Subject: Loading arm for our machining aisles

Hello,

We run rows of machine tools that face each other across an aisle, and people still load them by hand. We want a six-axis arm that travels along the aisle on a floor track and loads the machines with a two-deck fork, so that a finished part can come out while a raw one waits. Parts weigh up to 10 kg and lie in the middle of the fork. We would fit about 60 aisles a year. It should be a middle-priced product: solid, without luxuries.

The track needs 10 m of working stroke at 1.5 m/s. On return to a machine from the same side it should stop within ±0.1 mm. The fork's tips must reach 3 m from the arm's upright axis. The arm must carry 50 kg at its tool flange, fork included, and turn a full circle. Our other tools fit ISO 9409-1-100-6-M8, so the flange must too.

The track may be 1.1 m wide over its feet; cables may run on the floor beside it. Everything that stands on the floor must fit in a length of 14.5 m. The installed weight should stay under 4 tonnes, and nothing longer than 4.5 m gets through our goods door. Our floors are up to 10 mm high or low along an aisle.

Chips and coolant mist fall everywhere. If the carriage runs on at full speed, it must be caught without damage. When power fails, nothing may drop or roll on, and our staff must be able to free the arm's joints by hand with the drives off.

We supply the control cabinet at the far end of the aisle, with three-phase 400 V and 12 kW for your motors.

Please send us a proposal.

Regards,
Production engineering

## Design

## What the aisle asks for

I take 390 kg for the carriage, 560 kg for the arm and 50 kg of load: 1,000 kg travels. A ramp of 2.2 m/s² needs 1,000 × 2.2 = 2.2 kN, plus friction.

The worst arm pose is stretched level. The flange then lies 850 + 1,000 + 170 = 2,020 mm from the shoulder, and the load alone makes 50 × 9.81 × 2.02 = 990 N m. With the links I estimate 2,820 N m. About 310 kg also hangs 200 mm ahead of axis 1, so the carriage sees 2,820 + 310 × 9.81 × 0.2 = 3,430 N m of tipping.

## Moving a tonne along 10 m

| Choice | Taken | Rejected, and why |
|---|---|---|
| Drive | Rack and pinion | A 50 mm ball screw 11 m long, held rigidly at both ends, whirls near 110 rpm; with a 40 mm lead it needs 2,250 rpm. A belt with 20 mm² of steel cord stretches 2,200 × 5,000 / (210,000 × 20) = 2.6 mm over 5 m on each ramp. |
| Rail spacing | 736 mm | With the arm at rest, tipping gives 3,430 / 0.736 = 4.7 kN a side, which the 4.9 kN of dead weight just about balances. At 600 mm it is 5.7 kN, and one rail's blocks are pulled upward even at rest. |
| Bed | Three 4 m modules, dowelled and bolted | A one-piece bed does not pass the door. |
| Moving cables | Chain fixed near the middle, 7.2 m | Fixed at the bed's end it needs over 10 m. |
| Wrist motors 5 and 6 | Behind the elbow, on nested shafts | At the wrist, 9.4 kg adds about 125 N m at the shoulder, and their cables must cross axis 4. |

The module 3 pinion has 30 helical teeth and moves 300 mm a turn. Through a 10:1 gearbox, 1.5 m/s takes 3,000 rpm, exactly the motor's top speed. Thrust is 28.4 × 10 × 0.95 / 0.0477 = 5.66 kN, which I rate at 5.6 kN. The gearbox stands on a slotted plate; one screw pushes it and one pulls it to set the tooth play.

Rails, 2.4 m long, and 1 m racks bridge the bed joints. Their seats are milled after welding and stress relief, so weld distortion does not reach the guides. Sheet covers roof the rails and rack, and an oil pump and felt pinion lubricate them.

Each of the 54 feet stands on a hollow jack screw with the floor anchor through it. A foot can drop 14 mm or rise 22 mm.

## Catching a runaway

The moving mass brings ½ × 1,000 × 1.5² = 1,125 J, the rotor about 375 J (estimate), and the drive at its 9 kN peak 9,000 × 0.05 = 450 J. Two shock absorbers at each end take 2,400 J against these 1,950 J. They stand 70 mm past the working stroke. Before that, a slowing switch acts 610 mm ahead of the stroke's end; reaction and ramp take 590 mm. A stopping switch follows 15 mm past the end.

## Torque at each joint

Losses in the arm's gearing are taken at roughly a fifth to a third. The reducers cap axes 2, 3 and 5.

| Axis | Motor × ratio | Continuous, N m | Needed, N m | Speed |
|---|---|---|---|---|
| 1 | 13.4 × 152 | 1,580 | acceleration only; about 600 kg m² stretched (estimate) gives 2.6 rad/s² | 140°/s |
| 2 | 28.4 × 161 | 3,130 | 2,820 | 110°/s |
| 3 | 18.6 × 129 | 1,560 | about 1,000 (estimate) | 140°/s |
| 4 | 3.2 × 117 | 245 | 223 with two parts | 250°/s |
| 5 | 3.2 × 111 | 245 | 148 with one part, 223 with two | 250°/s |
| 6 | 3.2 × 57 | 120 | about 15 for a part on the upper deck | 320°/s |

For axis 5 the fork gives 11 × 9.81 × 0.6 = 65 N m, each part 10 × 9.81 × 0.76 = 75 N m, and the hand with its reducer and flange about 8 N m (estimate).

I leave out a counterbalance at axis 2. The reserve of 310 N m then allows only 310 / (9.81 × 0.85) = 37 kg more at the elbow, so the castings from the elbow outward are aluminium. Base and link arm are ductile iron for stiffness. The reducers' own main bearings carry the links of axes 1 to 4 and the tool flange; at axis 5 a ball bearing in the opposite cheek helps.

## A full circle with a hard stop

A fixed stop would take its own width out of axis 1's circle. Instead, a dog on the base drags a slide under the turntable, which gives way 40 mm each side before it meets a cushion. Axes 2 and 3 have polyurethane pads on the link arm, which meet cast lugs 2° past the limits.

## Making 60 a year

| Pieces | Material | Process |
|---|---|---|
| Beams, cross members | S235 tube | sawn, drilled, welded |
| Rail seats | S235 flat | welded, then milled as a module |
| Carriage plate, deck | S235 | flame-cut, ground, milled |
| Covers, trays, glide rails, drum | DC01 sheet | laser-cut; folded or rolled |
| Duct | galvanised sheet | laser-cut, folded |
| Base, link arm | ductile iron | sand-cast, milled |
| Turntable, column, elbow, forearm, wrist, hand | A356, T6 | sand-cast, machined |
| Rack | C45 | cut, induction-hardened |
| Pinions, centre gear | 16MnCr5 | hobbed, case-hardened |
| Hollow and cross shafts | 42CrMo4 | turned, ground |
| Inner wrist shaft | 100Cr6 | sawn, hardened, ground |
| Fork | 6061-T6 | milled root, laser-cut tines |
| Hoods, brake box, pinion guard | PA12 | powder-printed |

Sixty sets pay for foundry patterns but not for moulds, hence the printed hoods. Castings have drafted walls; column, link arm, elbow and wrist housing also have clamping holes. Long covers and duct are folded in 1.5 m lengths. Motors, reducers, gearbox, guides, chain, absorbers, bevel gears, belts and bearings are bought.

## Cables from floor to fork

A duct beside the track brings the cabinet's cables to terminals, then through a branch and the bed into the chain. On the carriage the arm's cables end at plugs on the drum. The arm's harness rises through hollow axis 1, leaves by a horn on the column and follows the link arm in a conduit to terminals under the elbow's hood. The plug plate is wired in the open and then screwed on.

Every motor has a spring-applied brake. A keyed box on the turntable releases the six arm brakes one by one from the 24 V supply, or in a power cut from a battery in the box.

## Building and servicing it

Modules are levelled, dowelled and bolted; rails, racks, blocks, tray and carriage follow, then drive, chain, stops and covers. Axis 1 is built on the bench from the turntable, lowered onto the deck's two locating pins and bolted. The link arm follows, and then the elbow, which is built aside with its motors, forearm and hand. The nested shafts enter from behind, the inner two with their motors. The elbow's belts are changed through the motor seats. Reamed holes in neighbouring links take a pin or gauge to zero each joint.

## Against the brief

| Target | Verdict |
|---|---|
| 10 m stroke | Met: 10.0 m, plus 70 mm free at each end |
| 1.5 m/s | Met, with no motor speed in hand |
| ±0.1 mm return | To be tested |
| Fork reach 3 m | Met: 200 + 850 + 1,000 + 170 + 1,175 = 3,395 mm |
| 50 kg at the flange | Not shown yet: axis 2 works at nine tenths of its rating, 2,820 of 3,130 N m, on estimated masses. The links must be weighed, and lightened if they take up the reserve |
| 10 kg parts on two decks | Open: with both decks full, axes 4 and 5 each hold an estimated 223 of their 245 N m. With a 32-tooth pulley on motor 5's belt axis 5 would have 205 N m, and be 9% over its continuous rating; the 40-tooth one gives 205 × 40 / 32 = 256 N m, of which the reducer bears 245. The gearing's losses must still be measured: they may reach 37%, as 3.2 × 111 × 0.63 = 224 N m, and 40% on axis 4. Fork and hand must be weighed too |
| Full circle | Met: ±180° |
| Tool flange | Met: six M8 on 100 mm |
| Width 1.1 m | Met: 976 mm over the floor pads |
| Length 14.5 m | Met: about 13.1 m, from the chain's bend at the near end to the duct's end |
| Under 4 t | Met by estimate: bed 2,500 + carriage 390 + arm 560 + duct 100 kg = 3.55 t |
| Door 4.5 m | Met: 4.0 m |
| Floor ±10 mm | Met: 14 mm down, 22 mm up |
| Chips and coolant | To be tested |
| Run-on at full speed | The absorbers take the energy: 2,400 J against 1,950 J. The stop averages 1.5² / (2 × 0.05) = 22.5 m/s²; whether the arm's joints bear that without damage is to be tested. First the reducers' shock limits must be checked: stretched across the track, the arm loads axis 1 with 3,430 / 9.81 × 22.5 = 7,900 N m, four times its reducer's rated 1,960. If that is too much, the absorbers need a longer stroke. Nor can friction hold a part at 2.3 g: the fork needs retainers, which the model still lacks |
| Power failure, hand release | Brakes on all seven axes; their hold and the hand release are to be tested. The cabinet's 24 V fails in a power cut, so the brake box has a battery of its own: 0.8 Ah, where one brake draws 0.9 A at most. With no counterbalance, a freed axis 2 or 3 would let the arm fall on whoever stands at the box. Two contactors that close without power, to be delivered with the arm for the cabinet, must therefore short these two motors' windings, so that the arm only sinks, at a speed to be tested. They aren't in the model yet |
| 12 kW supply | To be tested: motor ratings add up to 18.2 kW, so they must not all work at full load together. The controller caps their joint draw at 12 kW, which may slow the arm while the carriage travels |
| Middle price | Not costed: bought parts and making times for 60 sets a year must be priced before release |

Axes 4 to 6 have no hard stops, only the controller's limits. That keeps the wrist slim, but stays open: an overrun could tear the fork sensor's lead. Please tell us whether your controller has safety-rated axis limits; if not, these axes need stops.

design.py (build123d, millimetres) builds the pieces and their assembly, and ends with product, the parts list, where each made piece names the folder of its shop programs. Its other words: bodies: what moves as one, the first standing still; joins: how the copies of a body hold; joints: a tree, each at 0 in the pose drawn; stops: copies that meet at the end of a range; loops: pins that close a linkage; couples: gears, screws, belts and cables; cables: drawn only; order: each copy with the way it comes from, and how far; show: about six seconds of the product at work; stands: false if it is held, hung or bolted down; mounted: what a wall, door or bench holds; yearly: how many are made in a year; spec: the ratings, loads, sizes and flows of such a product; drives: what moves each axis; tools: tool points with their payload. Part 1 of 7:

FILE: design.py
"""A six-axis arm for 50 kg with a two-deck loading fork, on a rack-driven floor track of 10 m stroke."""

import functools
import math
from bisect import bisect
from collections import defaultdict, namedtuple
from contextlib import contextmanager
from itertools import accumulate

from build123d import *


X, Y, Z = Vector(1, 0, 0), Vector(0, 1, 0), Vector(0, 0, 1)
BOTH = (1, -1)
CUT = Mode.SUBTRACT
PLAY = 0.04  # off every pilot, and every shaft that slips into a hub
TIGHT = 0.02  # off the seat of every outer ring or pin that is pressed in
BOND_PLAY = 0.02  # on the seat of an outer ring that slides in with retaining compound
LEAD_IN = 0.5  # chamfer on bores and shaft ends
EDGE_BREAK, RIM_BREAK = 0.5, 1  # chamfers where a hand meets a laser-cut edge, and a flame-cut or cast one
BRUSHED_EDGE = 0.3  # the cut edges of every sheet and plate are brushed round by so much while it is flat
DRAFT = math.tan(math.radians(2))

# ---------------------------------------------------------------- standard sizes
PITCH = {3: 0.5, 4: 0.7, 5: 0.8, 6: 1, 8: 1.25, 10: 1.5, 12: 1.75, 16: 2, 17: 1, 18: 1, 20: 2.5, 23: 1, 30: 1.5, 36: 1.5}  # M17, M18, M23, M30 and M36 are fine threads
CLEARANCE = {3: 3.4, 4: 4.5, 5: 5.5, 6: 6.6, 8: 9, 10: 11, 12: 13.5, 16: 17.5, 20: 22}  # ISO 273
CAP_HEAD = {3: (5.5, 2.5), 4: (7, 3), 5: (8.5, 4), 6: (10, 5), 8: (13, 6), 10: (16, 8), 12: (18, 10), 16: (24, 14), 20: (30, 17)}  # ISO 4762: across, key
BUTTON_HEAD = {3: (5.7, 1.65, 2), 4: (7.6, 2.2, 2.5), 5: (9.5, 2.75, 3), 6: (10.5, 3.3, 4)}  # ISO 7380: across, high, key
BEARINGS = {"6002": (15, 32, 9, 20.4), "6005": (25, 47, 12, 32), "6805": (25, 37, 7, 28.8), "6901": (12, 24, 6, 15.8),
            "6908": (40, 62, 12, 47), "6811": (55, 72, 9, 60.6), "6814": (70, 90, 10, 76.4)}  # bore, outside, width, over the inner ring
KEY_PROUD = {4: 1.5, 5: 2, 6: 2.5, 8: 3, 10: 3, 12: 3}  # DIN 6885: how far a key of that width stands out of its shaft
KEY_LENGTH = 14
CLINCH = {4: (5.4, 7.9, 2), 6: (8.7, 11, 4)}  # self-clinching nuts: shank, body, height
LOCK_NUTS = {5: (8, 6.2), 6: (10, 7), 10: (16, 11.4), 16: (24, 19.6)}  # ISO 7040: across flats, high
WASHERS = {5: (5.3, 10, 1), 6: (6.4, 12, 1.6), 8: (8.4, 16, 1.6), 12: (13, 24, 2.5), 16: (17, 30, 3)}  # ISO 7089: bore, outside, thickness
CIRCLIPS = {12: (11.5, 1.1, 1, 17), 25: (24.3, 1.3, 1.2, 27.3)}  # DIN 471, and a narrow SW ring: the groove's diameter and width, thickness, outside
EARTH_TONGUE, EARTH_REACH, TOOTHED_WASHER = 1.5, 28, 0.7  # ring lug and washer for M6
LOCATING_PINS = {8: (10, 10), 12: (17, 13), 16: (22, 18)}  # how deep each is pressed in, and how far it stands out
DIAMOND_PLAY, DIAMOND_LAND, DIAMOND_FLANK, DIAMOND_NOSE = 0.06, 2, 30, (1, 3)  # so the three sizes take up 0.11, 0.16 and 0.21 each way

Drilling = namedtuple("Drilling", "at along d depth kind blind sunk screw washer", defaults=("plain", False, 0, 0, False))
Seat = namedtuple("Seat", "at along steps")  # a stepped bore: (diameter, depth from the face) for each step
Fold = namedtuple("Fold", "line t r y0 y1")  # folded sheet: its middle line in x and z, thickness, inside radius, ends
Gear = namedtuple("Gear", "module teeth z0 z1 helix", defaults=(0,))
Hub = namedtuple("Hub", "bore key z0 z1 screw_z outside")  # a keyed bore with a set screw over the key
Servo = namedtuple("Servo", "side pilot circle bolt flange shaft reach key length kg name")
Reducer = namedtuple("Reducer", "outside flange pilot sunk length circle count bolt out out_circle out_count out_bolt bore through ratio kg name")


def ring(circle, count, start=0.0):
    """Points spaced evenly on a bolt circle."""
    return [(circle / 2 * math.cos(a), circle / 2 * math.sin(a)) for a in (math.radians(start + 360 * k / count) for k in range(count))]


def grid(xs, ys):
    return [(x, y) for y in ys for x in xs]


def pair(half, middle=0):
    return (middle - half, middle + half)


def row(count, pitch, middle=0):
    return [middle + pitch * (k - (count - 1) / 2) for k in range(count)]


def oblong(xs, ys, radius=0):
    """Corner points of a rectangle."""
    return [(x, y, radius) if radius else (x, y) for x, y in ((xs[0], ys[0]), (xs[1], ys[0]), (xs[1], ys[1]), (xs[0], ys[1]))]


def facing(way, x=0, y=0, z=0):
    """A face at that place which looks that way. Its own x is the piece's x, or its y on faces that look along x."""
    return Plane((x, y, z), x_dir=Y if abs(way.X) > 0.999 else X, z_dir=way)


def plain(face, spots, d, depth, blind=False):
    return [Drilling(face.from_local_coords(s), -face.z_dir, d, depth, "plain", blind) for s in spots]


def clear(face, spots, screw, depth, sunk=0, washer=False):
    """Clearance holes for a screw, counterbored if it is sunk."""
    return [Drilling(face.from_local_coords(s), -face.z_dir, CLEARANCE[screw], depth, "plain", False, sunk, screw, washer) for s in spots]


def tapped(face, spots, d, depth, blind=True):
    return [Drilling(face.from_local_coords(s), -face.z_dir, d, depth, "tapped", blind) for s in spots]


def reamed(face, spots, d, depth, blind=False):
    return [Drilling(face.from_local_coords(s), -face.z_dir, d, depth, "reamed", blind) for s in spots]


def counterbore(hole):
    return (WASHERS[hole.screw][1] if hole.washer else CAP_HEAD[hole.screw][0]) + 2


def drilled_depth(hole):
    """How far the drill's full diameter goes."""
    return hole.depth + (3 * PITCH[hole.d] if hole.kind == "tapped" else 2 if hole.kind == "reamed" else 0) * hole.blind


def drill_size(hole):
    return round(hole.d) - 0.15 if hole.kind == "reamed" else hole.d - PITCH[hole.d] if hole.kind == "tapped" else hole.d


def set_screw_hole(hub):
    return tapped(facing(X, x=hub.outside / 2, z=hub.screw_z), [(0, 0)], 5, (hub.outside - hub.bore) / 2 + 1, blind=False)


def stepped(outside, inside=()):
    """Half section (r, z) of a turned piece from its steps (diameter, from, to), with its outside corners chamfered."""
    inside = inside or [(0, outside[0][1], outside[-1][2])]
    points = [(d / 2, z) for d, *zs in outside for z in zs] + [(d / 2, z) for d, *zs in inside for z in zs][::-1]
    out = []
    for a, b, c in zip(points[-1:] + points, points, points[1:] + points[:1]):
        u, v = Vector(b) - Vector(a), Vector(c) - Vector(b)
        if b[0] > 0 and u.cross(v).Z > 0 and min(u.length, v.length) > 2 * LEAD_IN:
            out += [(p.X, p.Y) for p in (Vector(b) - u.normalized() * LEAD_IN, Vector(b) + v.normalized() * LEAD_IN)]
        else:
            out.append(b)
    return out


def spigot_size(d):
    """A large pilot that must slide into a milled seat."""
    return round(d - 0.06 - 0.00045 * d, 2)


def pitch_radius(gear):
    return gear.module * gear.teeth / 2 / math.cos(math.radians(gear.helix))


def pulley_radius(teeth):
    return teeth * BELT_PITCH / 2 / math.pi - 0.57


def pulley_grooves(teeth):
    return ring(2 * pulley_radius(teeth) - 1, teeth)


# ---------------------------------------------------------------- motors and reducers
SERVOS = {
    "Large": Servo(180, 114.3, 200, 12, 18, 35, 65, 10, 235, 23, "AC servo motor 400 V 4.4 kW 28.4 Nm, to 3000 rpm, 180 flange, 24 V brake, absolute encoder, thermal protector"),
    "Elbow": Servo(180, 114.3, 200, 12, 18, 35, 65, 10, 220, 18, "AC servo motor 400 V 2.9 kW 18.6 Nm, to 3100 rpm, 180 flange, 24 V brake, absolute encoder, thermal protector"),
    "Swivel": Servo(130, 110, 145, 8, 12, 24, 55, 8, 310, 14, "AC servo motor 400 V 3.5 kW 13.4 Nm, to 4000 rpm, 130 flange, 24 V brake, absolute encoder, thermal protector"),
    "Wrist": Servo(100, 95, 115, 8, 10, 19, 42, 6, 165, 4.7, "AC servo motor 400 V 1 kW 3.2 Nm, to 6000 rpm, 100 flange, 24 V brake, absolute encoder, thermal protector"),
    "Roll": Servo(100, 95, 115, 8, 10, 19, 63, 6, 165, 4.7, "AC servo motor 400 V 1 kW 3.2 Nm, to 6000 rpm, 100 flange, long shaft, 24 V brake, absolute encoder, thermal protector"),
}
STATOR_END, BRAKE_END, PLUG_HEIGHT = 0.6, 0.8, 20  # shares of a servo's length; its sockets stand so high
PLUGS, PLUG_THREAD = {"Power": (23, 27, 55), "Encoder": (17, 21, 48)}, 8  # thread, outside, length
ANGLED_HEIGHT, OUTLET_Z, OUTLET_REACH = 25, 16, 26  # an angled plug, and where its lead leaves
OUTLET_TURNS = {1: (0, 0), 2: (None, 90), 3: (90, 90), 4: (180, 180), 5: (0, 0)}  # how each motor's power and encoder plugs are turned; the others are straight
REDUCERS = {
    1: Reducer(346, 30, 290, 30, 75, 318, 12, 12, 250, 200, 9, 16, 110, False, 35, 55, "hollow cycloidal reducer size 200C, 35:1, 1960 Nm, main bearings and seal"),
    2: Reducer(325, 30, 274, 35, 90, 302, 16, 12, 236, 180, 12, 16, 55, False, 161, 44, "cycloidal reducer size 320E, 161:1, 3136 Nm, main bearings and seal"),
    3: Reducer(280, 25, 230, 55, 49, 258, 12, 12, 196, 145, 12, 12, 55, False, 129, 27, "cycloidal reducer size 160E, 129:1, 1568 Nm, main bearings and seal"),
    4: Reducer(190, 14, 150, 25, 45, 173, 12, 8, 132, 104, 8, 10, 56, True, 80, 7, "sealed hollow strain wave reducer size 45, 80:1, 313 Nm, crossed-roller bearing"),
    5: Reducer(136, 12, 108, 2, 51, 122, 8, 6, 88, 68, 8, 8, 24, True, 63, 3.8, "sealed cycloidal reducer size 25 with input shaft, 63:1, 245 Nm, main bearings"),
    6: Reducer(138, 12, 108, 15, 35, 123, 8, 6, 88, 44, 6, 8, 24, False, 50, 3.2, "sealed strain wave reducer size 32 with input shaft, 50:1, 140 Nm, crossed-roller bearing"),
}
O_RING_CORD, O_RING_Z, SPIGOT = 3, -12, 3  # the grooves, 2.5 deep and 4 wide, squeeze the cord by 17%
O_RINGS = {axis: REDUCERS[axis].pilot - 2 * O_RING_CORD + 1 for axis in (1, 2, 3)}


def servo_bolts(size):
    return ring(SERVOS[size].circle, 4, 45)


def case_bolts(axis):
    return ring(REDUCERS[axis].circle, REDUCERS[axis].count, 180 / REDUCERS[axis].count)


def output_bolts(axis):
    return ring(REDUCERS[axis].out_circle, REDUCERS[axis].out_count, 180 / REDUCERS[axis].out_count)


def output_pin(axis, face, d=8 - TIGHT, depth=10):
    """The hole of the pin that clocks a link on its reducer."""
    return reamed(face, [(36 if axis == 6 else REDUCERS[axis].out_circle / 2, 0)], d, depth, True)


def socket_height(size, encoder):
    return BRAKE_END * SERVOS[size].length + 13 if encoder else STATOR_END * SERVOS[size].length - 22


# ---------------------------------------------------------------- bed
TRACK_WIDTH, COVER_WIDTH, COVER_TOP = 850, 75, 330
COVER_IN, COVER_OUT = TRACK_WIDTH / 2 - COVER_WIDTH, TRACK_WIDTH / 2
MODULE, MODULES, BED_MIDDLE = 4000, 3, -3440
BED_LENGTH = MODULE * MODULES
BED_NEAR, BED_FAR = pair(BED_LENGTH / 2, BED_MIDDLE)
STROKE, OVERRUN = (-8150, 1850), 70  # the working stroke, and the free way past each end of it to the shock absorbers
TRAVEL = (STROKE[0] - OVERRUN, STROKE[1] + OVERRUN)
BEAM, BEAM_WALL, BEAM_CORNER, BEAM_X, BEAM_Z = 160, 6, 12, 340, 130
BEAM_IN, BEAM_OUT = pair(BEAM / 2, BEAM_X)
BEAM_BOTTOM, BEAM_TOP = pair(BEAM / 2, BEAM_Z)
JOINT_FLANGE, END_PLATE = 15, 8
BEAM_LENGTH = MODULE - 2 * JOINT_FLANGE
END_BOLTS = grid(pair(230), (68, 120))
JOINT_BOLTS, JOINT_PINS = END_BOLTS + grid(pair(120), (68, 120)), grid(pair(175), [94])  # each dowel is tight in one flange, and slips into the other
CROSS, CROSS_WALL, CROSS_CORNER, CROSS_PITCH = 80, 5, 10, 900
TRAY_TOP, TRAY_SHEET, TRAYS = 176, 2, 9
TRAY_PITCH = BED_LENGTH / TRAYS
TRAY_SCREW_X = pair(200)
GLIDE_WIDTH, GLIDE_LENGTH, GLIDE_SHORT, GLIDE_THICKNESS = 160, 1330, 615, 2
GLIDE_RAIL_HALF, GLIDE_RAIL_FOOT = 83, 100
FEED_WINDOWS = oblong(pair(65), (60, 240), 20), oblong((-170, -120), (100, 180), 20)  # for the chain's cables, and the end switches'
SEAT_LENGTH, SEAT_IN, SEAT_OUT, SEAT_TOP, SHOULDER_TOP, LEDGE_TOP = 2000, 265, 410, 240, 244, 228
RAIL_X, RAIL_WIDTH, RAIL_HEIGHT, RAIL_PITCH = 368, 34, 29, 80  # size 35 profile rail, ISO 12090
RAIL_LENGTH, RACK_START = 2400, 250  # so a rail and a rack bridge each joint of the bed
BLOCK_WIDTH, BLOCK_LENGTH, BLOCK_HEIGHT, BLOCK_BOLTS = 70, 112, 48, grid(pair(25), pair(25))
RACK_SIDE, RACK_LENGTH, RACK_BACK, RACKS, RACK_PITCH, RACK_BOLT = 29, 1000, 295, 11, 125, 11  # module 3 helical rack
RACK_PINS = pair(470)
RACK_COVER_X, RACK_COVER_Z, RACK_COVER_SHEET, RACK_COVER_SCREW_X, RACK_COVER_PITCH = (266, 298, 329), 261, 1.5, 312, 250  # edge, web and toe; its underside
PINION = Gear(3, 30, 0, 30, 19.528)  # 300 mm a turn
RACK_LINE = RACK_BACK - RACK_SIDE + PINION.module
BACKLASH = 0.1
COVER_LENGTH, BRACKET_PITCH, BRACKET_GRID, BRACKET_Z = 1500, 750, 250, (160, 185)  # folded in short lengths
COVER_SCREW_X, COVER_SCREW_Y = pair(13, 388), 15
FEET, FOOT_PITCH, JACK_X, PAD_D, PAD_HEIGHT = 9, 450, 453, 70, 12
JACK_TOP, JACK_HEAD, JACK_FLATS, JACK_THREAD, JACK_NECK, JACK_BORE, JACK_RELIEF, JACK_NUT, ANCHOR = 100, 14, 36, 30, 27.6, 17, 4, 24, 124
FLAG_X, FLAG_Y, FLAG_TOP, FLAG_FOOT, FLAG_WIDTH, FLAG_BLADE, FLAG_OFFSET, FLAG_LENGTH = -241, -545, 283, 36, 28, 10, 5, 100
STOP_X, STOP_WIDTH, STOP_LENGTH, STOP_HEIGHT, STOP_END = 322, 50, 145, 87, 150
STOP_FOOT, STOP_UPRIGHT, STOP_BOLTS, STOP_PIN = 30, 40, (62, 105, 130), 84
STOP_SIDE = [(0, 0), (STOP_LENGTH, 0), (STOP_LENGTH, STOP_FOOT), (STOP_UPRIGHT, STOP_FOOT, 10), (STOP_UPRIGHT, STOP_HEIGHT), (0, STOP_HEIGHT)]
# At full speed the carriage, its load and the rotor bring 1500 J, and the drive 450 J more: two absorbers take 2400 J, at 24 kN each.
BUFFER_D, BUFFER_BODY, BUFFER_NOSE, BUFFER_STROKE, BUFFER_BUTTON, BUFFER_NUT, BUFFER_Z = 36, 150, 12, 50, 8, 8, 302
SWITCH_X, SWITCH_FACE, SWITCH_THREAD, SWITCH_LENGTH, SWITCH_PLATE, SWITCH_SLOT = -248, FLAG_TOP, 62, 70, 5, 30
# From each end: the stopping switch lies 15 past the working stroke; the slowing one 610 before it, where 50 ms and a ramp of 2.2 m/s2 take 590.
SWITCH_Y = (275, 900)
SWITCH_BOLTS = grid([RACK_BOLT - RACK_BACK - SWITCH_X], pair(RACK_PITCH / 2, 2 * RACK_PITCH - SWITCH_Y[0]))

# ---------------------------------------------------------------- cable duct
DUCT_X, DUCT_WIDTH, DUCT_FLOOR, DUCT_TOP, DUCT_SHEET = 942, 150, 45, 120, 1.5
DUCT_LENGTH, DUCTS, DUCT_MIDDLE = 1500, 8, -2805  # folded in short lengths
BRANCH_LENGTH, BRANCH_Y, PORT_D, PORT_Z, DUCT_FEET = 443, 250, 46, 78, (-475, 175)
DUCT_SIDE, DUCT_SCREW_Z = 73.25, 110  # the trough's outer wall, which the lid laps
DUCT_WALL_TOP, LID_SIDE = DUCT_TOP - 2 * DUCT_SHEET, DUCT_SIDE + DUCT_SHEET / 2 + 0.05
FEED_Y = row(DUCTS, DUCT_LENGTH, DUCT_MIDDLE)[3] + BRANCH_Y
BEAM_PORTS, BEAM_PORT_D, BEAM_PORT_Z = row(4, 32, FEED_Y - BED_MIDDLE), 28, 84
COUPLER_SIDE, COUPLER_TOP, COUPLER_LENGTH, COUPLER_SCREW_Y = 70.5, 100, 100, 30
FEED_UNITS = {"Power terminals": (0, -330), "Terminal block": (15, 190), "Data coupler": (-35, 350)}  # in the duct, from the branch to the bed
POWER_LENGTH, DATA_LENGTH, DUCT_EARTH = 336, 130, (45, -40)
FEED_BOLTS = {"Power terminals": grid([0], pair(POWER_LENGTH / 2 + 8)), "Terminal block": grid(pair(42), [0]), "Data coupler": grid([0], pair(DATA_LENGTH / 2 + 8))}

# ---------------------------------------------------------------- cable chain
CHAIN_WIDTH, CHAIN_HEIGHT, CHAIN_PITCH, CHAIN_RADIUS, CHAIN_LINKS = 150, 44, 100, 150, 72
CHAIN_BEND, CHAIN_BACK_BEND = 42, 12  # degrees that a link turns on the next, between its stops
CHAIN_START, CHAIN_END, CHAIN_END_Z = -3420, -1100, 508  # first pin, and the pin of the last link
CHAIN_FOOT = GLIDE_THICKNESS + CHAIN_HEIGHT / 2
CHAIN_LOW = TRAY_TOP + CHAIN_FOOT
GLIDE_RAIL_TOP = TRAY_TOP + CHAIN_HEIGHT  # with its strip it is level with the lower run's back
CHAIN_GLIDE, CHAIN_FALL, CHAIN_RISE = CHAIN_LOW + CHAIN_HEIGHT + 2.5, 1100, 1400  # the upper run is drawn just clear of what it glides on
SHELF_HALF, SHELF_LENGTH, SHELF_TOP, SHELF_BOLTS = 88, 250, TRAY_TOP + GLIDE_THICKNESS, grid(pair(45), [145])
CHAIN_RESTING = 11  # these links are hinged like the others, but never leave the tray
CHAIN_BOLTS = grid(pair(45), [CHAIN_PITCH / 2])

# ---------------------------------------------------------------- carriage
PLATE_Z, PLATE, PLATE_HALF, PLATE_NEAR, PLATE_FAR, PLATE_CORNER = SEAT_TOP + BLOCK_HEIGHT, 25, 416, -1000, 420, 15
PLATE_TOP = PLATE_Z + PLATE
BLOCK_Y = (-860, -260, 300)
BASE_Z, DECK, DECK_HALF, DECK_LENGTH, DECK_HOLE = 400, 35, 410, 720, 480
RISER_X, RISER_WIDTH, RISER_HEIGHT, RISER_BOLTS = 285, 50, BASE_Z - DECK - PLATE_TOP, row(5, 160)
DRIVE_X, DRIVE_Y = RACK_LINE - pitch_radius(PINION), -860
DRIVE_PLATE, DRIVE_SIZE, DRIVE_SLOT, DRIVE_BOLTS = 20, (190, 260), (5, 15), grid(pair(70), pair(110))
GEARBOX_SIDE, GEARBOX_PILOT, GEARBOX_HEIGHT, GEARBOX_BOLTS, GEARBOX_RATIO = 142, 130, 185, ring(165, 4, 45), 10
PINION_Z, PINION_HUB, GEARBOX_HUB = LEDGE_TOP + 1, Hub(40, 12, 0, 50, 40, 64), Hub(35, 10, 118, 170, 155, 55)
ADJUSTER_X, ADJUSTER_SIZE = DRIVE_X - 125, (30, 110, 20)
OILER, OILER_Y = Gear(3, 18, 0, 24, PINION.helix), -570  # felt pinion
OILER_X = RACK_LINE - pitch_radius(OILER)
OILER_SLOT, OILER_SLOT_WIDTH = [(OILER_X - 70, OILER_Y + 40), (OILER_X - 70, OILER_Y), (OILER_X, OILER_Y)], 12  # its axle slides into mesh along this
PLATE_WINDOW, PINION_WINDOW = oblong(pair(235), (-540, 330), 60), oblong(pair(72, DRIVE_X), pair(72, DRIVE_Y), 50)
PUMP_X, PUMP_Y, PUMP_Z = -240, -850, 463
PUMP_BOLTS, DISTRIBUTOR_BOLTS, STAND_BOLTS = grid(pair(62), [320]), grid([-14], (70, 120)), grid(pair(45), [40])
TOWER_Y, TOWER_HEIGHT = -960, CHAIN_END_Z - CHAIN_FOOT - PLATE_TOP
SENSOR_Y, SENSOR_FACE = -970, FLAG_TOP + 3
HOSE_PORTS, CARRIAGE_EARTHS = grid(pair(315), [-660]), [(-60, -740), (-60, -600)]
CUP_HALF, CUP_BACK, CUP_FRONT, CUP_DEPTH, CUP_WALL, CUP_SCREWS = 60, -66, 105, 84, 3, grid([-109], pair(70))  # the pinion's guard, from its axis

# ---------------------------------------------------------------- the arm's axes, and its pose
TURNTABLE_Z, SHOULDER_OUT, SHOULDER_UP = 900, 200, 350
LINK_LENGTH, FOREARM_OFFSET, FOREARM_LENGTH, FLANGE_OUT = 850, 150, 1000, 170
POSE = {1: 8, 2: 75, 3: 90, 4: 90, 5: 90, 6: -15}  # axis 2 from upright, axis 3 from stretched
LIMITS = {1: (-180, 180), 2: (-60, 125), 3: (-95, 155), 4: (-350, 350), 5: (-120, 120), 6: (-350, 350)}
# Each axis has a reamed hole on both its links; at these angles a pin (axes 1 to 3) or a two-pin gauge (4 to 6) enters both, and the encoder is zeroed.
MASTER, MASTER_D = {1: -90, 2: -45, 3: -45, 4: 0, 5: 0, 6: 0}, 6
HOLDER_STUD, HOLDER_EYE = 6, 10

# ---------------------------------------------------------------- base, from the deck
DRUM_D, DRUM_SHEET, DRUM_Z, DRUM_TOP, DRUM_GAP, POST_ANGLE = 680, 2, 180, 476, 0.4, 244
POST_SLOT, POST_SLOT_Z, POST_TOP, POST_R = 30, 400, 470, 323
SWIVEL_DOG, SWIVEL_DOG_LEVELS = 250, ((13, 200, 205), (9, 16, 395), (8, 15, 430))  # the stop of axis 1: radius; half thickness, half width and height
BASE_HEIGHT, BASE_WEB, BASE_REACH, BASE_FOOT, BASE_FOOT_Y = 320, 285, 405, 40, 190
BASE_CONE, BASE_NECK = ((DRUM_D / 2 - 14, 200), (140, BASE_WEB)), (146, 298)  # r, z: the cone's underside from skirt to pedestal, and where its top meets the pedestal
BASE_BOLTS, BASE_PINS = grid(pair(368), pair(BASE_FOOT_Y)), [(325, 210), (-325, -210)]
DRUM_SCREWS, DRUM_SCREW_Z = (6, 46, 134, 174), 194  # round each half
PANEL_Y, PANEL_END, PANEL_HALF, PANEL_Z = -400, -276.4, 200, (10, 420)
HEAVY_PLUGS, ROUND_PLUGS = grid((42, 120), [333]), [(-170, 360), (-110, 280), (-40, 360), (-170, 200), (-110, 200)]
PANEL_EARTH = (-60, 90)
PLUG_PLATE, PLUG_WINDOW = oblong(pair(196), (153, PANEL_Z[1]), 4), oblong((-188, 170), (175, 404), 6)
PLUG_Y, PLUG_PLATE_SCREWS = PANEL_Y - 2, grid(row(3, 180), (163, 412))
HEAVY_PLUG_BOLTS = grid(pair(16), pair(65))  # size 24B bulkhead housing

# ---------------------------------------------------------------- turntable and column, from the turntable's top
TABLE, TABLE_DEPTH = 20, 110
TABLE_EARTH, HARNESS_CLAMP, HARNESS_BOLTS = (-85, 105), 18, grid([0], pair(58))
TABLE_RIBS, TABLE_RIB_END = (62, 124, 180, 238, 300), 300  # they end short of the base's post
# The base's dog drags a slide along under the turntable, which meets a cushion two degrees past each limit of axis 1.
SLIDE, SLIDE_FINGER, SLIDE_TRAVEL, SLIDE_PLAY, CUSHION = (40, 80, 24), (24, 32, 52), 40, 0.3, (24, 15, 24)
SLIDE_HOUSING, SLIDE_HOUSING_Z, SLIDE_BOLTS, SLIDE_PINS = (80, 220, 36), -24, grid(pair(30), row(3, 85)), [(30, -45), (-30, 45)]
SLIDE_POCKET = oblong(pair(SLIDE[0] / 2 + SLIDE_PLAY), pair(SLIDE[1] / 2 + SLIDE_TRAVEL + CUSHION[1]), 8.2)
SLIDE_SLOT = oblong(pair(SLIDE_FINGER[0] / 2 + 0.5), pair(SLIDE_FINGER[1] / 2 + SLIDE_TRAVEL + CUSHION[1]), 8.2)
CENTRE_GEAR, SWIVEL_PINION = Gear(2.5, 104, -58, -33), Gear(2.5, 24, -60, -31)
SWIVEL_Y, STOOL_HEIGHT = -pitch_radius(CENTRE_GEAR) - pitch_radius(SWIVEL_PINION), 100
SWIVEL_HUB, CENTRE_GEAR_BOLTS = Hub(24, 8, 46, 90, 72, 44), ring(93, 6)
COLUMN_WALL, COLUMN_MID, COLUMN_FLAT, COLUMN_SEAT, COLUMN_MOTOR, SHOULDER_BOSS, MOTOR_BOSS = 14, -10, 36, 45, -25, 336, 240
COLUMN_ROWS = [(0, -318, 300, -260, 150), (100, -335, 365, -260, 185), (217, -350, 420, -257, 200), (356, -352, 445, -240, 195), (440, -335, 428, -222, 160),
               (500, -290, 395, -206, 120), (550, -170, 342, -186, 85), (580, -30, 285, -160, 62), (595, 100, 235, -110, 45)]  # z, y from and to, x from and to
COLUMN_ROOM = [(34, -308, 306, -246, 148), (100, -321, 349, -246, 170), (217, -336, 405, -243, 186), (356, -338, 431, -226, 180), (436, -320, 414, -208, 146),
               (492, -276, 383, -194, 108), (538, -160, 334, -174, 76), (566, -25, 280, -148, 54), (578, 80, 235, -105, 40)]
COLUMN_BOLTS = [(8, -282), (8, 262), (-100, -258), (-100, 240), (-175, -185), (-175, 170), (-220, -70), (-220, 60)]
COLUMN_PINS = [(-48, -278), (-48, 258)]
COLUMN_TOOLING = [(-80, 230), (-80, 330)]
BAY_WINDOW, BAY_WINDOW_Y = (pair(35, COLUMN_MOTOR - socket_height("Large", False)), pair(35, SHOULDER_UP)), (25, 62)  # x and z, and y: it lets the plug and leads of motor 2 into its bay
SIDE_OPENING_TOP = 490  # motor 1 is lifted out of its pinion, and leaves through the flat side
ARCH_X, ARCH_Z = (-119, 99), (307, 455)
HORN_Y, HORN_Z, HORN_END, HORN_D, HORN_BORE, HORN_BOLTS = -326, 216, 275, 138, 100, ring(114, 3, 90)
HORN_CAP_NOTCH = 30  # from this height the wells of the cap's screws are open outward
# Axes 2 and 3: a dog cast on the link arm carries a pad on each flank, which is squeezed against a cast lug two degrees past each limit.
DOGS, DOG_SIZE, DOG_END, DOG_BACKING = {2: 205, 3: 182}, (60, 48), 90, (130, 160, 26)  # radius; along the link and across it
STOP_PAD, STOP_PAD_X, STOP_PAD_BOLTS, STOP_PAST = (60, 36, 30), 110, grid(pair(18), [0]), 2
LUG_SIZE, LUG_TOP, LUG_BRACE = (44, 56), 126, 30  # thickness and width; the column's lugs are so much thicker at the root
TOOLING_D, TOOLING_X = 6.6, 108  # holes by which the castings are clamped
CLAMP_PAD = (16, 72)  # width and height of the flat boss round each of the column's
BOX_AT, BOX_SIZE, BOX_WALL = (180, -125), (130, 180, 132), 3
BOX_BOLTS, BOX_LID_SCREWS, BUTTONS = grid(pair(30), pair(78)), grid(pair(57), pair(82)), grid(pair(25), row(3, 45))
BOX_LEADS, PILOT_LIGHT, KEY_SWITCH = (-38, -10), (0, -70), (0, 70)
BOARD_SOCKETS = grid([-26], row(6, -14)) + [(4, -56), (-31, 45)]  # for the buttons, the pilot light and the key switch
BOARD_PLUGS = grid((-16, 0), [52])  # 24 V in, and the brakes
BOARD, BOARD_SIZE, BOARD_SCREWS, BOARD_Z = 1.6, (90, 130), grid(pair(40), row(3, 60)), 14
BATTERY, BATTERY_Z = (24, 110, 62), 22  # it sticks to the box's wall, above the edge of the board
BATTERY_X = BOX_SIZE[0] / 2 - BOX_WALL - BATTERY[0] / 2
OUTRIGGER_Y, OUTRIGGER_X, OUTRIGGER_TUBE, OUTRIGGER_WALL, OUTRIGGER_FOOT = 30, (215, 485), 50, 6, (100, 110, 25)
OUTRIGGER_FOOT_X, OUTRIGGER_BOLTS, OUTRIGGER_CLAMP_X = 270, grid(pair(35), pair(42)), 448
CONDUIT_D, CLAMP_BOLTS = 34, grid(pair(27), [0])

# ---------------------------------------------------------------- link arm, from axis 2
LINK_IN, LINK_MID, LINK_OUT, LINK_WEB, LINK_WALL = 130, 215, 302, 163, 9
LINK_ROWS = [(-175, -175, 175, 136, 298), (30, -173, 173, 136, 298), (160, -148, 148, 136, 298), (340, -117, 117, 137, 297), (550, -108, 108, 138, 296),
             (710, -126, 126, 137, 297), (830, -147, 147, 136, 298), (998, -148, 148, 136, 298)]  # y, z from and to, x from and to
LINK_HUBS = {2: (0, 270, 216), 3: (LINK_LENGTH, 230, 176)}  # y, boss, well
GUIDE_Y, GUIDE_X, GUIDE_BOLTS, CORE_HOLE = (260, 620), 362, grid([0], pair(46)), 60
HOSE_BRACKET_Z, HOSE_AT, GUARD_SEAT, GUARD_D, GUARD_WALL = 128, (254, 1050), 17, 60, 2
GUARD_LENGTH = GUIDE_Y[1] - GUIDE_Y[0] - 2 * GUARD_SEAT

# ---------------------------------------------------------------- elbow, from axis 3; y runs along the forearm
ELBOW_REAR, ELBOW_FRONT, ELBOW_SEAT, ELBOW_MOTOR, ELBOW_WALL, BULKHEAD = -232, 255, 86, -140, 9, (-168, -150)
ELBOW_ROWS = [(ELBOW_REAR, -25, 325, -84, 84, 4), (-150, -30, 322, -84, 84, 4), (-40, -45, 288, -82, 82, 3.5), (60, -30, 260, -82, 82, 3),
              (170, 35, 248, -90, 90, 2.3), (225, 51, 249, -97, 97, 2), (ELBOW_FRONT, 51, 249, -97, 97, 2)]  # y, z from and to, x from and to, fullness
MOTOR_PLATE, MOTOR_PLATE_SIZE, MOTOR_SPACER = 18, (164, 346, 62), 45
MOTOR_PLATE_BOLTS = grid(pair(73), pair(62)) + grid(pair(59), pair(132))
MOTOR_PLATE_PINS = [(72, 84), (-72, -84)]
CHIN_X, CHIN_Y, CHIN_Z = (-30, 80), (118, 240), (-50, 112)  # a hollow chin carries one stop lug
ROLL_PULLEY, ROLL_MOTOR_PULLEY = 44, 30  # teeth
ROLL_PULLEY_HUB, ROLL_PULLEY_Y = Hub(40, 5, 7, 37, 27, 58), -205
MOTOR_BELT_SPAN, ROLL_BELT_SPAN, MOTOR_FLOAT = 106.9, 106.9, 2  # motors 4 and 5 have room in their seats: each shifts on its screws to tension its belt
MOTOR_ROW = (-MOTOR_BELT_SPAN, 0, ROLL_BELT_SPAN)
MAST_X, MAST, MAST_BOLTS = -88, 6, grid((-205, -165), pair(18, FOREARM_OFFSET))
HOOD_WALL, HOOD_SPLIT, HOOD_TOP, LID_TOP = 3, -470, -615, -695
HOOD_LOWER = [(HOOD_SPLIT, 52, 248, -236), (-390, 55, 245, -226), (-260, 75, 225, -170), (-105, 110, 190, -116)]  # y, z from and to, x
HOOD_UPPER = [(HOOD_TOP, 62, 238, -228, -4), (-570, 54, 246, -239, 2), (HOOD_SPLIT, 52, 248, -236, 26)]
HOOD_LID = [(LID_TOP, 76, 224, -211, -20), (HOOD_TOP, 72, 228, -216, -14)]
HOOD_SCREWS, HOOD_TOP_SCREWS = [(-135, 150), (-445, 78), (-445, 222)], grid([-520], pair(55, FOREARM_OFFSET))
LID_SCREWS, HOOD_INLET_Y = grid(pair(72, -115), [FOREARM_OFFSET]), -578
TERMINAL_Y, TERMINAL_BOLTS, HOOD_OUTLET, MAST_EARTH = -505, FEED_BOLTS["Terminal block"], (-112, -200), (-428, 108)
CABLE_CLAMP, CABLE_CLAMPS, CABLE_CLAMP_BOLTS = 30, grid([HOOD_OUTLET[1]], pair(38, FOREARM_OFFSET)), grid(pair(15), [0])
MAST_PORTS = grid((-327, -395), pair(55, FOREARM_OFFSET))
MAST_WINDOW = oblong((-455, -350), pair(26, FOREARM_OFFSET), 10)  # the plugs of motor 6 stand through it
ANCHOR_HALF, ANCHOR_REACH, ANCHOR_CLAMP_X, ANCHOR_BOLTS = 38, 54, -57, grid([-530], pair(24, FOREARM_OFFSET))  # holds the conduit's end under the hood

# ---------------------------------------------------------------- forearm, wrist and hand, from the wrist centre
FOREARM_ROOT, WRIST_REAR, THROAT, CHEEK_IN, CHEEK_OUT = ELBOW_FRONT + REDUCERS[4].length - FOREARM_LENGTH, -335, -132, 74, 92
WRIST_BOLTS, WRIST_PILOT, WRIST_TOOLING = ring(150, 8, 22.5), 90, grid((-108, -84), pair(38))
WRIST_ROWS = [(WRIST_REAR, -88, 88, -86, 86, 2), (-300, -102, 102, -84, 84, 3.2), (-255, -112, 112, -80, 80, 4), (-170, -114, 114, -79, 79, 4),
              (-70, -116, 116, -88, 88, 4), (0, -116, 116, -92, 92, 4), (40, -116, 116, -83, 83, 4), (68, -115, 115, -62, 62, 4),
              (84, -112, 112, -37, 37, 4), (91, -108, 108, -14, 14, 4)]  # y, x from and to, z from and to, fullness
PITCH_SHAFT_Y, TWIST_SHAFT_Y = -265, -180
CARTRIDGE_D, CARTRIDGE_BOLTS = 76, ring(89, 4, 45)
WRIST_COVER_R, WRIST_COVER_HEIGHT, WRIST_COVER_WALL = (74.5, 58), 46, 5
WRIST_COVER_BOLTS = grid([-72], pair(60)) + grid([-125], pair(55))
MITRE, MITRE_FACE, MITRE_BACK = Gear(2.5, 24, 0, 0), 12, 45
BELT_PITCH, BELT_WIDTH, PULLEY_WIDTH, PULLEY_Z, SMALL_PULLEY, LARGE_PULLEY = 5, 15, 18, 112, 28, 32  # HTD 5M
REAR_PULLEY_Y, REAR_PULLEY, MOTOR_PULLEY, MITRE_KEY, BELT_BACK, PULLEY_FLANGE, PULLEY_GROOVE = -228, 40, 26, 36, 1.8, 1, 3.2
TENSIONER_Y, TENSIONER_ARM, TENSIONER_BAR, IDLER_D, IDLER_WIDTH = -112, 44, 20, 32, 16  # the least idler for the back of an HTD 5M belt
CROSS_SHAFT_KEYS = (MITRE_KEY, PULLEY_Z + PULLEY_WIDTH / 2)
HAND_SEAT, HAND_LEFT, HAND_RIGHT, HAND_WEB = 115, -56, 72, 20
THROAT_SPOT, BEARING_CAP_BOLTS, BEARING_PLATE, BEARING_PLATE_BOLTS = 48, ring(35, 3), (42, 76, 3), ring(62, 3)
THROAT_SHIM = (19, 23.5, 1)  # keeps the twist shaft's bearing out of the reamer's run-out
WRIST_MASTER, WRIST_MASTER_BOSS = facing(Z, 84, 0, 88), (24, -14, 0)  # the flat boss of the hole that zeroes axis 5: diameter, root and top
WRIST_PORT_Y, HAND_PORT_X = -220, -15  # grease goes in at one plug of a mitre chamber, and out at the other
NEEDLE_SEAT, NEEDLE_WIDTH = 16 - 2 * TIGHT, 10  # for a drawn cup HK1210 in each end of the pitch shaft
SHAFTS = {  # journals, bore, ends along the forearm from axis 3, key, where the keys lie
    "roll": (40, 29, -197, 270, 5, (ROLL_PULLEY_Y + ROLL_PULLEY_HUB.screw_z, 250)),
    "pitch": (25, 14.3, -230, FOREARM_LENGTH + PITCH_SHAFT_Y - 20, 5, (REAR_PULLEY_Y + PULLEY_WIDTH / 2, FOREARM_LENGTH + PITCH_SHAFT_Y - MITRE_KEY)),
    "twist": (12, 0, -252, FOREARM_LENGTH + THROAT + 1, 4, (-243, FOREARM_LENGTH + TWIST_SHAFT_Y - MITRE_KEY)),
}
SHAFT_BODIES = {  # the tube between the shoulders on which the bearings stop
    "roll": (43, BULKHEAD[0] + BEARINGS["6908"][2], ELBOW_FRONT - REDUCERS[4].sunk - 1),
    "pitch": (27, ROLL_PULLEY_Y + BEARINGS["6805"][2], FOREARM_LENGTH + WRIST_REAR - 6),
}
SHAFT_CLIPS = {  # where each circlip begins: before the pitch shaft's gear; behind the twist shaft's, and on both sides of its bearing
    "pitch": [FOREARM_LENGTH + PITCH_SHAFT_Y - 24],
    "twist": [FOREARM_LENGTH + y for y in (TWIST_SHAFT_Y - MITRE_BACK - 1, THROAT - 9, THROAT - 2)],
}
STEADY_BUSH, STEADY_Z = (12.06, 14, 20), 240
INPUT_HUBS = {axis: Hub(35, 10, 10 - gap, 67 - gap, 17 - gap, 55) for axis, gap in ((2, COLUMN_SEAT - COLUMN_MOTOR), (3, ELBOW_SEAT - ELBOW_MOTOR))}
INPUT_BEARING = 75  # so far under the reducer's flange, a bearing carries the long input gear of axis 3
INPUT_COLLAR = (60, 4)  # diameter and width of the shoulder against which that bearing is pressed
INPUT_KEYS = {5: CHEEK_OUT + REDUCERS[5].flange - CROSS_SHAFT_KEYS[1], 6: MITRE_KEY - HAND_SEAT}
PLUG_TURN = {2: 90, 3: 90}  # the sockets of these motors look to the rear of their link
COUPLING_HUBS = Hub(19, 6, -33, -15, -24, 36), Hub(12, 4, -62, -47, -54, 36)

# ---------------------------------------------------------------- fork, from the tool flange's face
TOOL_BOLTS, TOOL_PILOT, TOOL_PIN = ring(100, 6), 63, [(0, 50)]  # ISO 9409-1-100-6-M8
FORK_LENGTH, FORK_HALF, ROOT_LENGTH, ROOT_Z = 1175, 80, 80, (-58, 75)
ROOT_WALL, ROOT_CORNER, ROOT_SPIGOT = 15, 6, 5
ROOT_POCKET = oblong(pair(FORK_HALF - ROOT_WALL), (ROOT_Z[0] + 6, ROOT_Z[1] - ROOT_WALL), 20)
PRONG, PRONG_Z, PRONG_TAPER, TINE_TIP = 15, (-8, 42), 780, 14
BLADE, BLADE_X, BLADE_Z = 20, 55, (ROOT_Z[1], ROOT_Z[1] + 35)
PRONG_BOLTS, BLADE_BOLTS, EYE_BOLTS = grid((30, 65), (4, 30)), grid((30, 65), [0]), grid((FORK_LENGTH - 32, FORK_LENGTH - 12), [35])

# ---------------------------------------------------------------- folded sheet
FOLDS = {
    "guide_cover": Fold([(COVER_IN + 1, 317), (COVER_IN + 1, COVER_TOP - 1), (COVER_OUT - 1, COVER_TOP - 1), (COVER_OUT - 1, 250)], 2, 3, *pair(COVER_LENGTH / 2 - 0.5)),
    "cover_bracket": Fold([(362, COVER_TOP - 3.5), (BEAM_OUT + 1.5, COVER_TOP - 3.5), (BEAM_OUT + 1.5, 148)], 3, 3, *pair(25)),
    "tray": Fold([(-258.5, 196), (-258.5, TRAY_TOP - 1), (258.5, TRAY_TOP - 1), (258.5, 196)], TRAY_SHEET, 2, *pair(666)),
    "rack_cover": Fold([(RACK_COVER_X[k], z + RACK_COVER_SHEET / 2) for k, z in ((0, RACK_COVER_Z), (1, RACK_COVER_Z), (1, SEAT_TOP), (2, SEAT_TOP))],
                       RACK_COVER_SHEET, 1.5, *pair(RACK_LENGTH / 2 - 0.5)),
    "glide_rail": Fold([(way * x, z) for way in (-1, 1) for x, z in ((GLIDE_RAIL_HALF, GLIDE_RAIL_TOP - 1), (GLIDE_RAIL_HALF, TRAY_TOP + 1), (GLIDE_RAIL_FOOT, TRAY_TOP + 1))[::way]],
                       TRAY_SHEET, 2, *pair(GLIDE_LENGTH / 2)),
    "foot": Fold([(-50, 140), (-50, BEAM_BOTTOM + 5), (50, BEAM_BOTTOM + 5), (50, 140)], 10, 12, BEAM_OUT - JACK_X, JACK_X - BEAM_OUT),
    "duct": Fold([(-72.5, DUCT_WALL_TOP), (-72.5, DUCT_FLOOR + 0.75), (72.5, DUCT_FLOOR + 0.75), (72.5, DUCT_WALL_TOP)], DUCT_SHEET, 1.5, *pair(DUCT_LENGTH / 2 - 0.5)),
    "duct_lid": Fold([(-LID_SIDE, 105), (-LID_SIDE, DUCT_TOP - 0.75), (LID_SIDE, DUCT_TOP - 0.75), (LID_SIDE, 105)], DUCT_SHEET, 1.5, *pair(DUCT_LENGTH / 2 - 1)),
    "duct_coupler": Fold([(way * COUPLER_SIDE, z) for way in (-1, 1) for z in (DUCT_FLOOR + 1.5 * DUCT_SHEET, COUPLER_TOP)[::way]], DUCT_SHEET, 1.5, *pair(COUPLER_LENGTH / 2)),
    "duct_foot": Fold([(-105, 1.5), (-65, 1.5), (-65, DUCT_FLOOR - 1.5), (65, DUCT_FLOOR - 1.5), (65, 1.5), (105, 1.5)], 3, 3, *pair(15)),
    "chain_shelf": Fold([(2, 125), (2, SHELF_TOP - 2), (SHELF_LENGTH, SHELF_TOP - 2)], 4, 4, *pair(SHELF_HALF)),
    "pump_stand": Fold([(65, 3), (3, 3), (3, 340)], 6, 8, *pair(75)),
    "chain_tower": Fold([(65, 3), (3, 3), (3, TOWER_HEIGHT - 3), (-110, TOWER_HEIGHT - 3)], 6, 8, *pair(78)),
    "connector_panel": Fold([(-PANEL_HALF + 1, PANEL_END), (-PANEL_HALF + 1, PANEL_Y + 1), (PANEL_HALF - 1, PANEL_Y + 1), (PANEL_HALF - 1, PANEL_END)], 2, 2, *PANEL_Z),
    "hose_bracket": Fold([(LINK_OUT + 5.5, -90), (LINK_OUT + 5.5, HOSE_BRACKET_Z), (LINK_IN + 2, HOSE_BRACKET_Z)], 5, 5, LINK_LENGTH + 55, HOSE_AT[1] + 35),
    "conduit_anchor": Fold([(HOOD_INLET_Y + 23, ANCHOR_REACH), (HOOD_INLET_Y + 23, 2), (HOOD_SPLIT - 2, 2), (HOOD_SPLIT - 2, ANCHOR_REACH)], 4, 4, *pair(ANCHOR_HALF, FOREARM_OFFSET)),
}
FOLDS["branch"] = FOLDS["duct"]._replace(y0=-BRANCH_LENGTH / 2, y1=BRANCH_LENGTH / 2)
FOLDS["branch_lid"] = FOLDS["duct_lid"]._replace(y0=-BRANCH_LENGTH / 2 + 4, y1=BRANCH_LENGTH / 2 - 4)
FOLDS["short_glide_rail"] = FOLDS["glide_rail"]._replace(y1=GLIDE_SHORT - GLIDE_LENGTH / 2)

# ---------------------------------------------------------------- turned pieces
SLEEVE_TRACK, ROLL_PULLEY_SEAT, CENTRE_GEAR_SEAT = (70, 4, 188), (37 - TIGHT, 0, 7), (110.02, -58, -55)  # ground: diameter, from, to
CROSS_SHAFT = [(15 - PLAY, 24, 46), (15, 46, 56), (19, 56, 89), (15, 89, 99), (15 - PLAY, 99, PULLEY_Z + PULLEY_WIDTH)]
PROFILES = {
    "track_pinion": stepped([(2 * pitch_radius(PINION) + 2 * PINION.module, 0, PINION.z1), (PINION_HUB.outside, PINION.z1, PINION_HUB.z1)], [(PINION_HUB.bore, 0, PINION_HUB.z1)]),
    "pinion_washer": stepped([(52, -6, 0)], [(CLEARANCE[12], -6, 0)]),
    "cable_sleeve": stepped([(84 - PLAY, 0, 4), SLEEVE_TRACK], [(62, 0, 188)]),
    "centre_gear": stepped([(2 * pitch_radius(CENTRE_GEAR) + 2 * CENTRE_GEAR.module, CENTRE_GEAR.z0, CENTRE_GEAR.z1)], [CENTRE_GEAR_SEAT, (76, -55, -45), (220, -45, -33)]),
    "swivel_pinion": stepped([(15, -71, -62), (20, -62, -60), (2 * pitch_radius(SWIVEL_PINION) + 2 * SWIVEL_PINION.module, -60, -31), (44, -31, 90)], [(0, -71, 42), (24, 42, 90)]),
    "motor_stool": stepped([(spigot_size(110), -4, 0), (168, 0, STOOL_HEIGHT)], [(96, -4, 12), (110, 12, STOOL_HEIGHT)]),
    "roll_pulley": stepped([(2 * pulley_radius(ROLL_PULLEY) + 6, 0, PULLEY_WIDTH), (58, PULLEY_WIDTH, 35), (46, 35, 37)], [ROLL_PULLEY_SEAT, (40, 7, 37)]),
    "bearing_cap": stepped([(THROAT_SPOT - 2, 0, 6)], [(21, 0, 4.5), (0, 4.5, 6)]),
    "cartridge": stepped([(70, 47, HAND_RIGHT), (CARTRIDGE_D - PLAY, HAND_RIGHT, CHEEK_OUT), (100, CHEEK_OUT, 100)], [(32 - TIGHT, 47, 56), (28, 56, 89), (32 - TIGHT, 89, 100)]),
    "cross_shaft": stepped(CROSS_SHAFT),
    "gear_spacer": stepped([(31, 0, 19)], [(25.2, 0, 19)]),
    "tool_flange": stepped([(125, -23, 0)], [(REDUCERS[6].out, -23, -20), (20, -20, -6), (TOOL_PILOT, -6, 0)]),
}
FOREARM_SPAN = WRIST_REAR - FOREARM_ROOT
FOREARM_SKIN = [(76, 30), (74, 70), (67, 160), (62, 260), (61, 315), (64, FOREARM_SPAN - 21)]  # r, z
FOREARM_ROOM = [(36, 28), (64, 34), (65, 70), (59, 160), (54, 260), (52, FOREARM_SPAN - 20), (20.5, FOREARM_SPAN - 12)]

# ---------------------------------------------------------------- machined faces, bores and holes
SEAT_FACE, PLATE_FACE, DECK_FACE = facing(Z, z=SEAT_TOP), facing(Z, z=PLATE), facing(Z, z=DECK)
TOP, DUCT_BED = Plane.XY, facing(Z, 0, BRANCH_Y, DUCT_FLOOR + DUCT_SHEET)
SHOULDER_SEAT, SHOULDER_MOTOR = facing(X, COLUMN_SEAT, SHOULDER_OUT, SHOULDER_UP), facing(-X, COLUMN_MOTOR, SHOULDER_OUT, SHOULDER_UP)
HORN_FACE, TABLE_SEAT = facing(X, HORN_END, HORN_Y, HORN_Z), facing(-Z, z=-TABLE_DEPTH)

SLIDE_SEAT, THROAT_FACE = facing(-Z, SWIVEL_DOG, 0, SLIDE_HOUSING_Z), facing(Y, y=THROAT - 2)
ELBOW_NOSE, ELBOW_BACK = facing(Y, 0, ELBOW_FRONT, FOREARM_OFFSET), facing(-Y, 0, ELBOW_REAR, FOREARM_OFFSET)
PANEL_FACE = Plane((0, 0, PANEL_Y), x_dir=-X, z_dir=-Z)
ANCHOR_FACE = facing(-X, HOOD_INLET_Y + 21, FOREARM_OFFSET, ANCHOR_CLAMP_X - MAST_X)
CENTRE = [(0, 0)]


def flipped(spots):
    """The same spots, as a face that looks the other way has them."""
    return [(x, -y) for x, y in spots]


def about(centres, spots):
    return [(cx + x, cy + y) for cx, cy in centres for x, y in spots]


def cap_bolts(axis):
    return ring((LINK_HUBS[axis][1] + LINK_HUBS[axis][2]) / 2 + 4, 4, 45)


def dog_y(axis):
    return DOGS[2] if axis == 2 else LINK_LENGTH - DOGS[3]


def dog_flank(axis, way):
    """The seat of a stop pad; it leans by the draft, as its lug does."""
    return Plane((STOP_PAD_X, dog_y(axis), way * (DOG_SIZE[1] / 2 + (STOP_PAD_X - DOG_END) * DRAFT)), x_dir=Y, z_dir=Z * way - X * DRAFT)


def on_link_line(axis, angle, radius, x=0):
    """The point of the column or the elbow that lies under the link arm's middle line, with axis 2 or 3 at that angle."""
    return Vector(x, SHOULDER_OUT, SHOULDER_UP) + Z.rotate(Axis.X, -angle) * radius if axis == 2 else X * x - Y.rotate(Axis.X, angle) * radius


def lug_frames(axis):
    """The two stop lugs of an axis: each frame stands under the middle of a lug's top, and its x looks away from the pad."""
    frames = []
    for limit, way in zip(LIMITS[axis], (-1, 1)):
        centre, dog = (on_link_line(axis, limit + way * STOP_PAST, radius) for radius in (0, DOGS[axis]))
        away = X.cross(dog - centre).normalized() * (way if axis == 3 else -way)
        frames.append(Plane(dog + away * (DOG_SIZE[1] / 2 + (LUG_TOP - DOG_END) * DRAFT + STOP_PAD[2] + LUG_SIZE[0] / 2), x_dir=away, z_dir=X))
    return frames


def lug_spots(axis):
    return [(frame.origin.Y, frame.origin.Z) for frame in lug_frames(axis)]


def clamp_pads():
    """The middle of the flat boss on each of the column's lugs: it begins at the lug's highest corner, behind the stop face."""
    corners = [max((frame.from_local_coords((-LUG_SIZE[0] / 2, y)) for y in pair(LUG_SIZE[1] / 2)), key=lambda p: p.Z) for frame in lug_frames(2)]
    return [(round(p.Y - CLAMP_PAD[0] / 2), round(p.Z - CLAMP_PAD[1] / 2 - 1)) for p in corners]


def master(face, depth=7):
    return reamed(face, CENTRE, MASTER_D, depth, True)


def radial(angle, r, z):
    """The face of a drum at that angle."""
    way = X.rotate(Axis.Z, angle)
    return Plane(way * r + Z * z, x_dir=Z, z_dir=way)


def seat(face, *steps):
    return Seat(face.origin, -face.z_dir, steps)


SEATS = {
    "drive_plate": [seat(facing(Z, z=DRIVE_PLATE), (GEARBOX_PILOT, DRIVE_PLATE))],
    "base": [seat(facing(Z, z=BASE_HEIGHT), (REDUCERS[1].out, 5), (84, 9), (66, BASE_HEIGHT - BASE_WEB))],
    "turntable": [seat(TABLE_SEAT, (REDUCERS[1].pilot, 32)), seat(TOP, (90, 10), (76, 22)), seat(facing(Z, y=SWIVEL_Y), (110, 5), (72, 62), (32, 72), (26, 73))],
    "column": [seat(SHOULDER_SEAT, (REDUCERS[2].pilot, 38), (72, 46), (60, 66)), seat(SHOULDER_MOTOR, (SERVOS["Large"].pilot, 6))],
    "link_arm": [seat(facing(-X, LINK_IN, y), (REDUCERS[axis].out, 5)) for axis, (y, _, _) in LINK_HUBS.items()],
    "elbow": [seat(facing(X, ELBOW_SEAT), (REDUCERS[3].pilot, 57), (72 + BOND_PLAY, 80)), seat(facing(-X, ELBOW_MOTOR), (SERVOS["Elbow"].pilot, 22)),
              seat(ELBOW_NOSE, (REDUCERS[4].pilot, 30)), seat(ELBOW_BACK.offset(ELBOW_REAR - BULKHEAD[0]), (62 - TIGHT, 12), (56, 18))],
    "motor_plate": [seat(facing(Z, y=y, z=MOTOR_PLATE), (SERVOS["Wrist"].pilot + MOTOR_FLOAT * (y != 0), MOTOR_PLATE)) for y in MOTOR_ROW],
    "motor_spacer": [seat(facing(Z, z=MOTOR_SPACER), (SERVOS["Wrist"].pilot, 5), (80, MOTOR_SPACER + SPIGOT))],
    "wrist_housing": [seat(facing(-Y, y=WRIST_REAR), (WRIST_PILOT, 18)), seat(facing(-X, -CHEEK_OUT), (REDUCERS[5].pilot, 19)),
                      seat(facing(-X, -CHEEK_OUT, PITCH_SHAFT_Y), (CARTRIDGE_D, 19)), seat(facing(X, CHEEK_OUT), (CARTRIDGE_D, 19)),
                      seat(facing(X, CHEEK_OUT, TWIST_SHAFT_Y), (CARTRIDGE_D, 19)), seat(THROAT_FACE, (24 - TIGHT, 6 + THROAT_SHIM[2]), (21, 12))],
    "hand": [seat(facing(Y, y=HAND_SEAT), (REDUCERS[6].pilot, 17)), seat(facing(-X, HAND_LEFT), (REDUCERS[5].out, 3)), seat(facing(X, HAND_RIGHT), (90 - TIGHT, 10), (84, 20))],
}
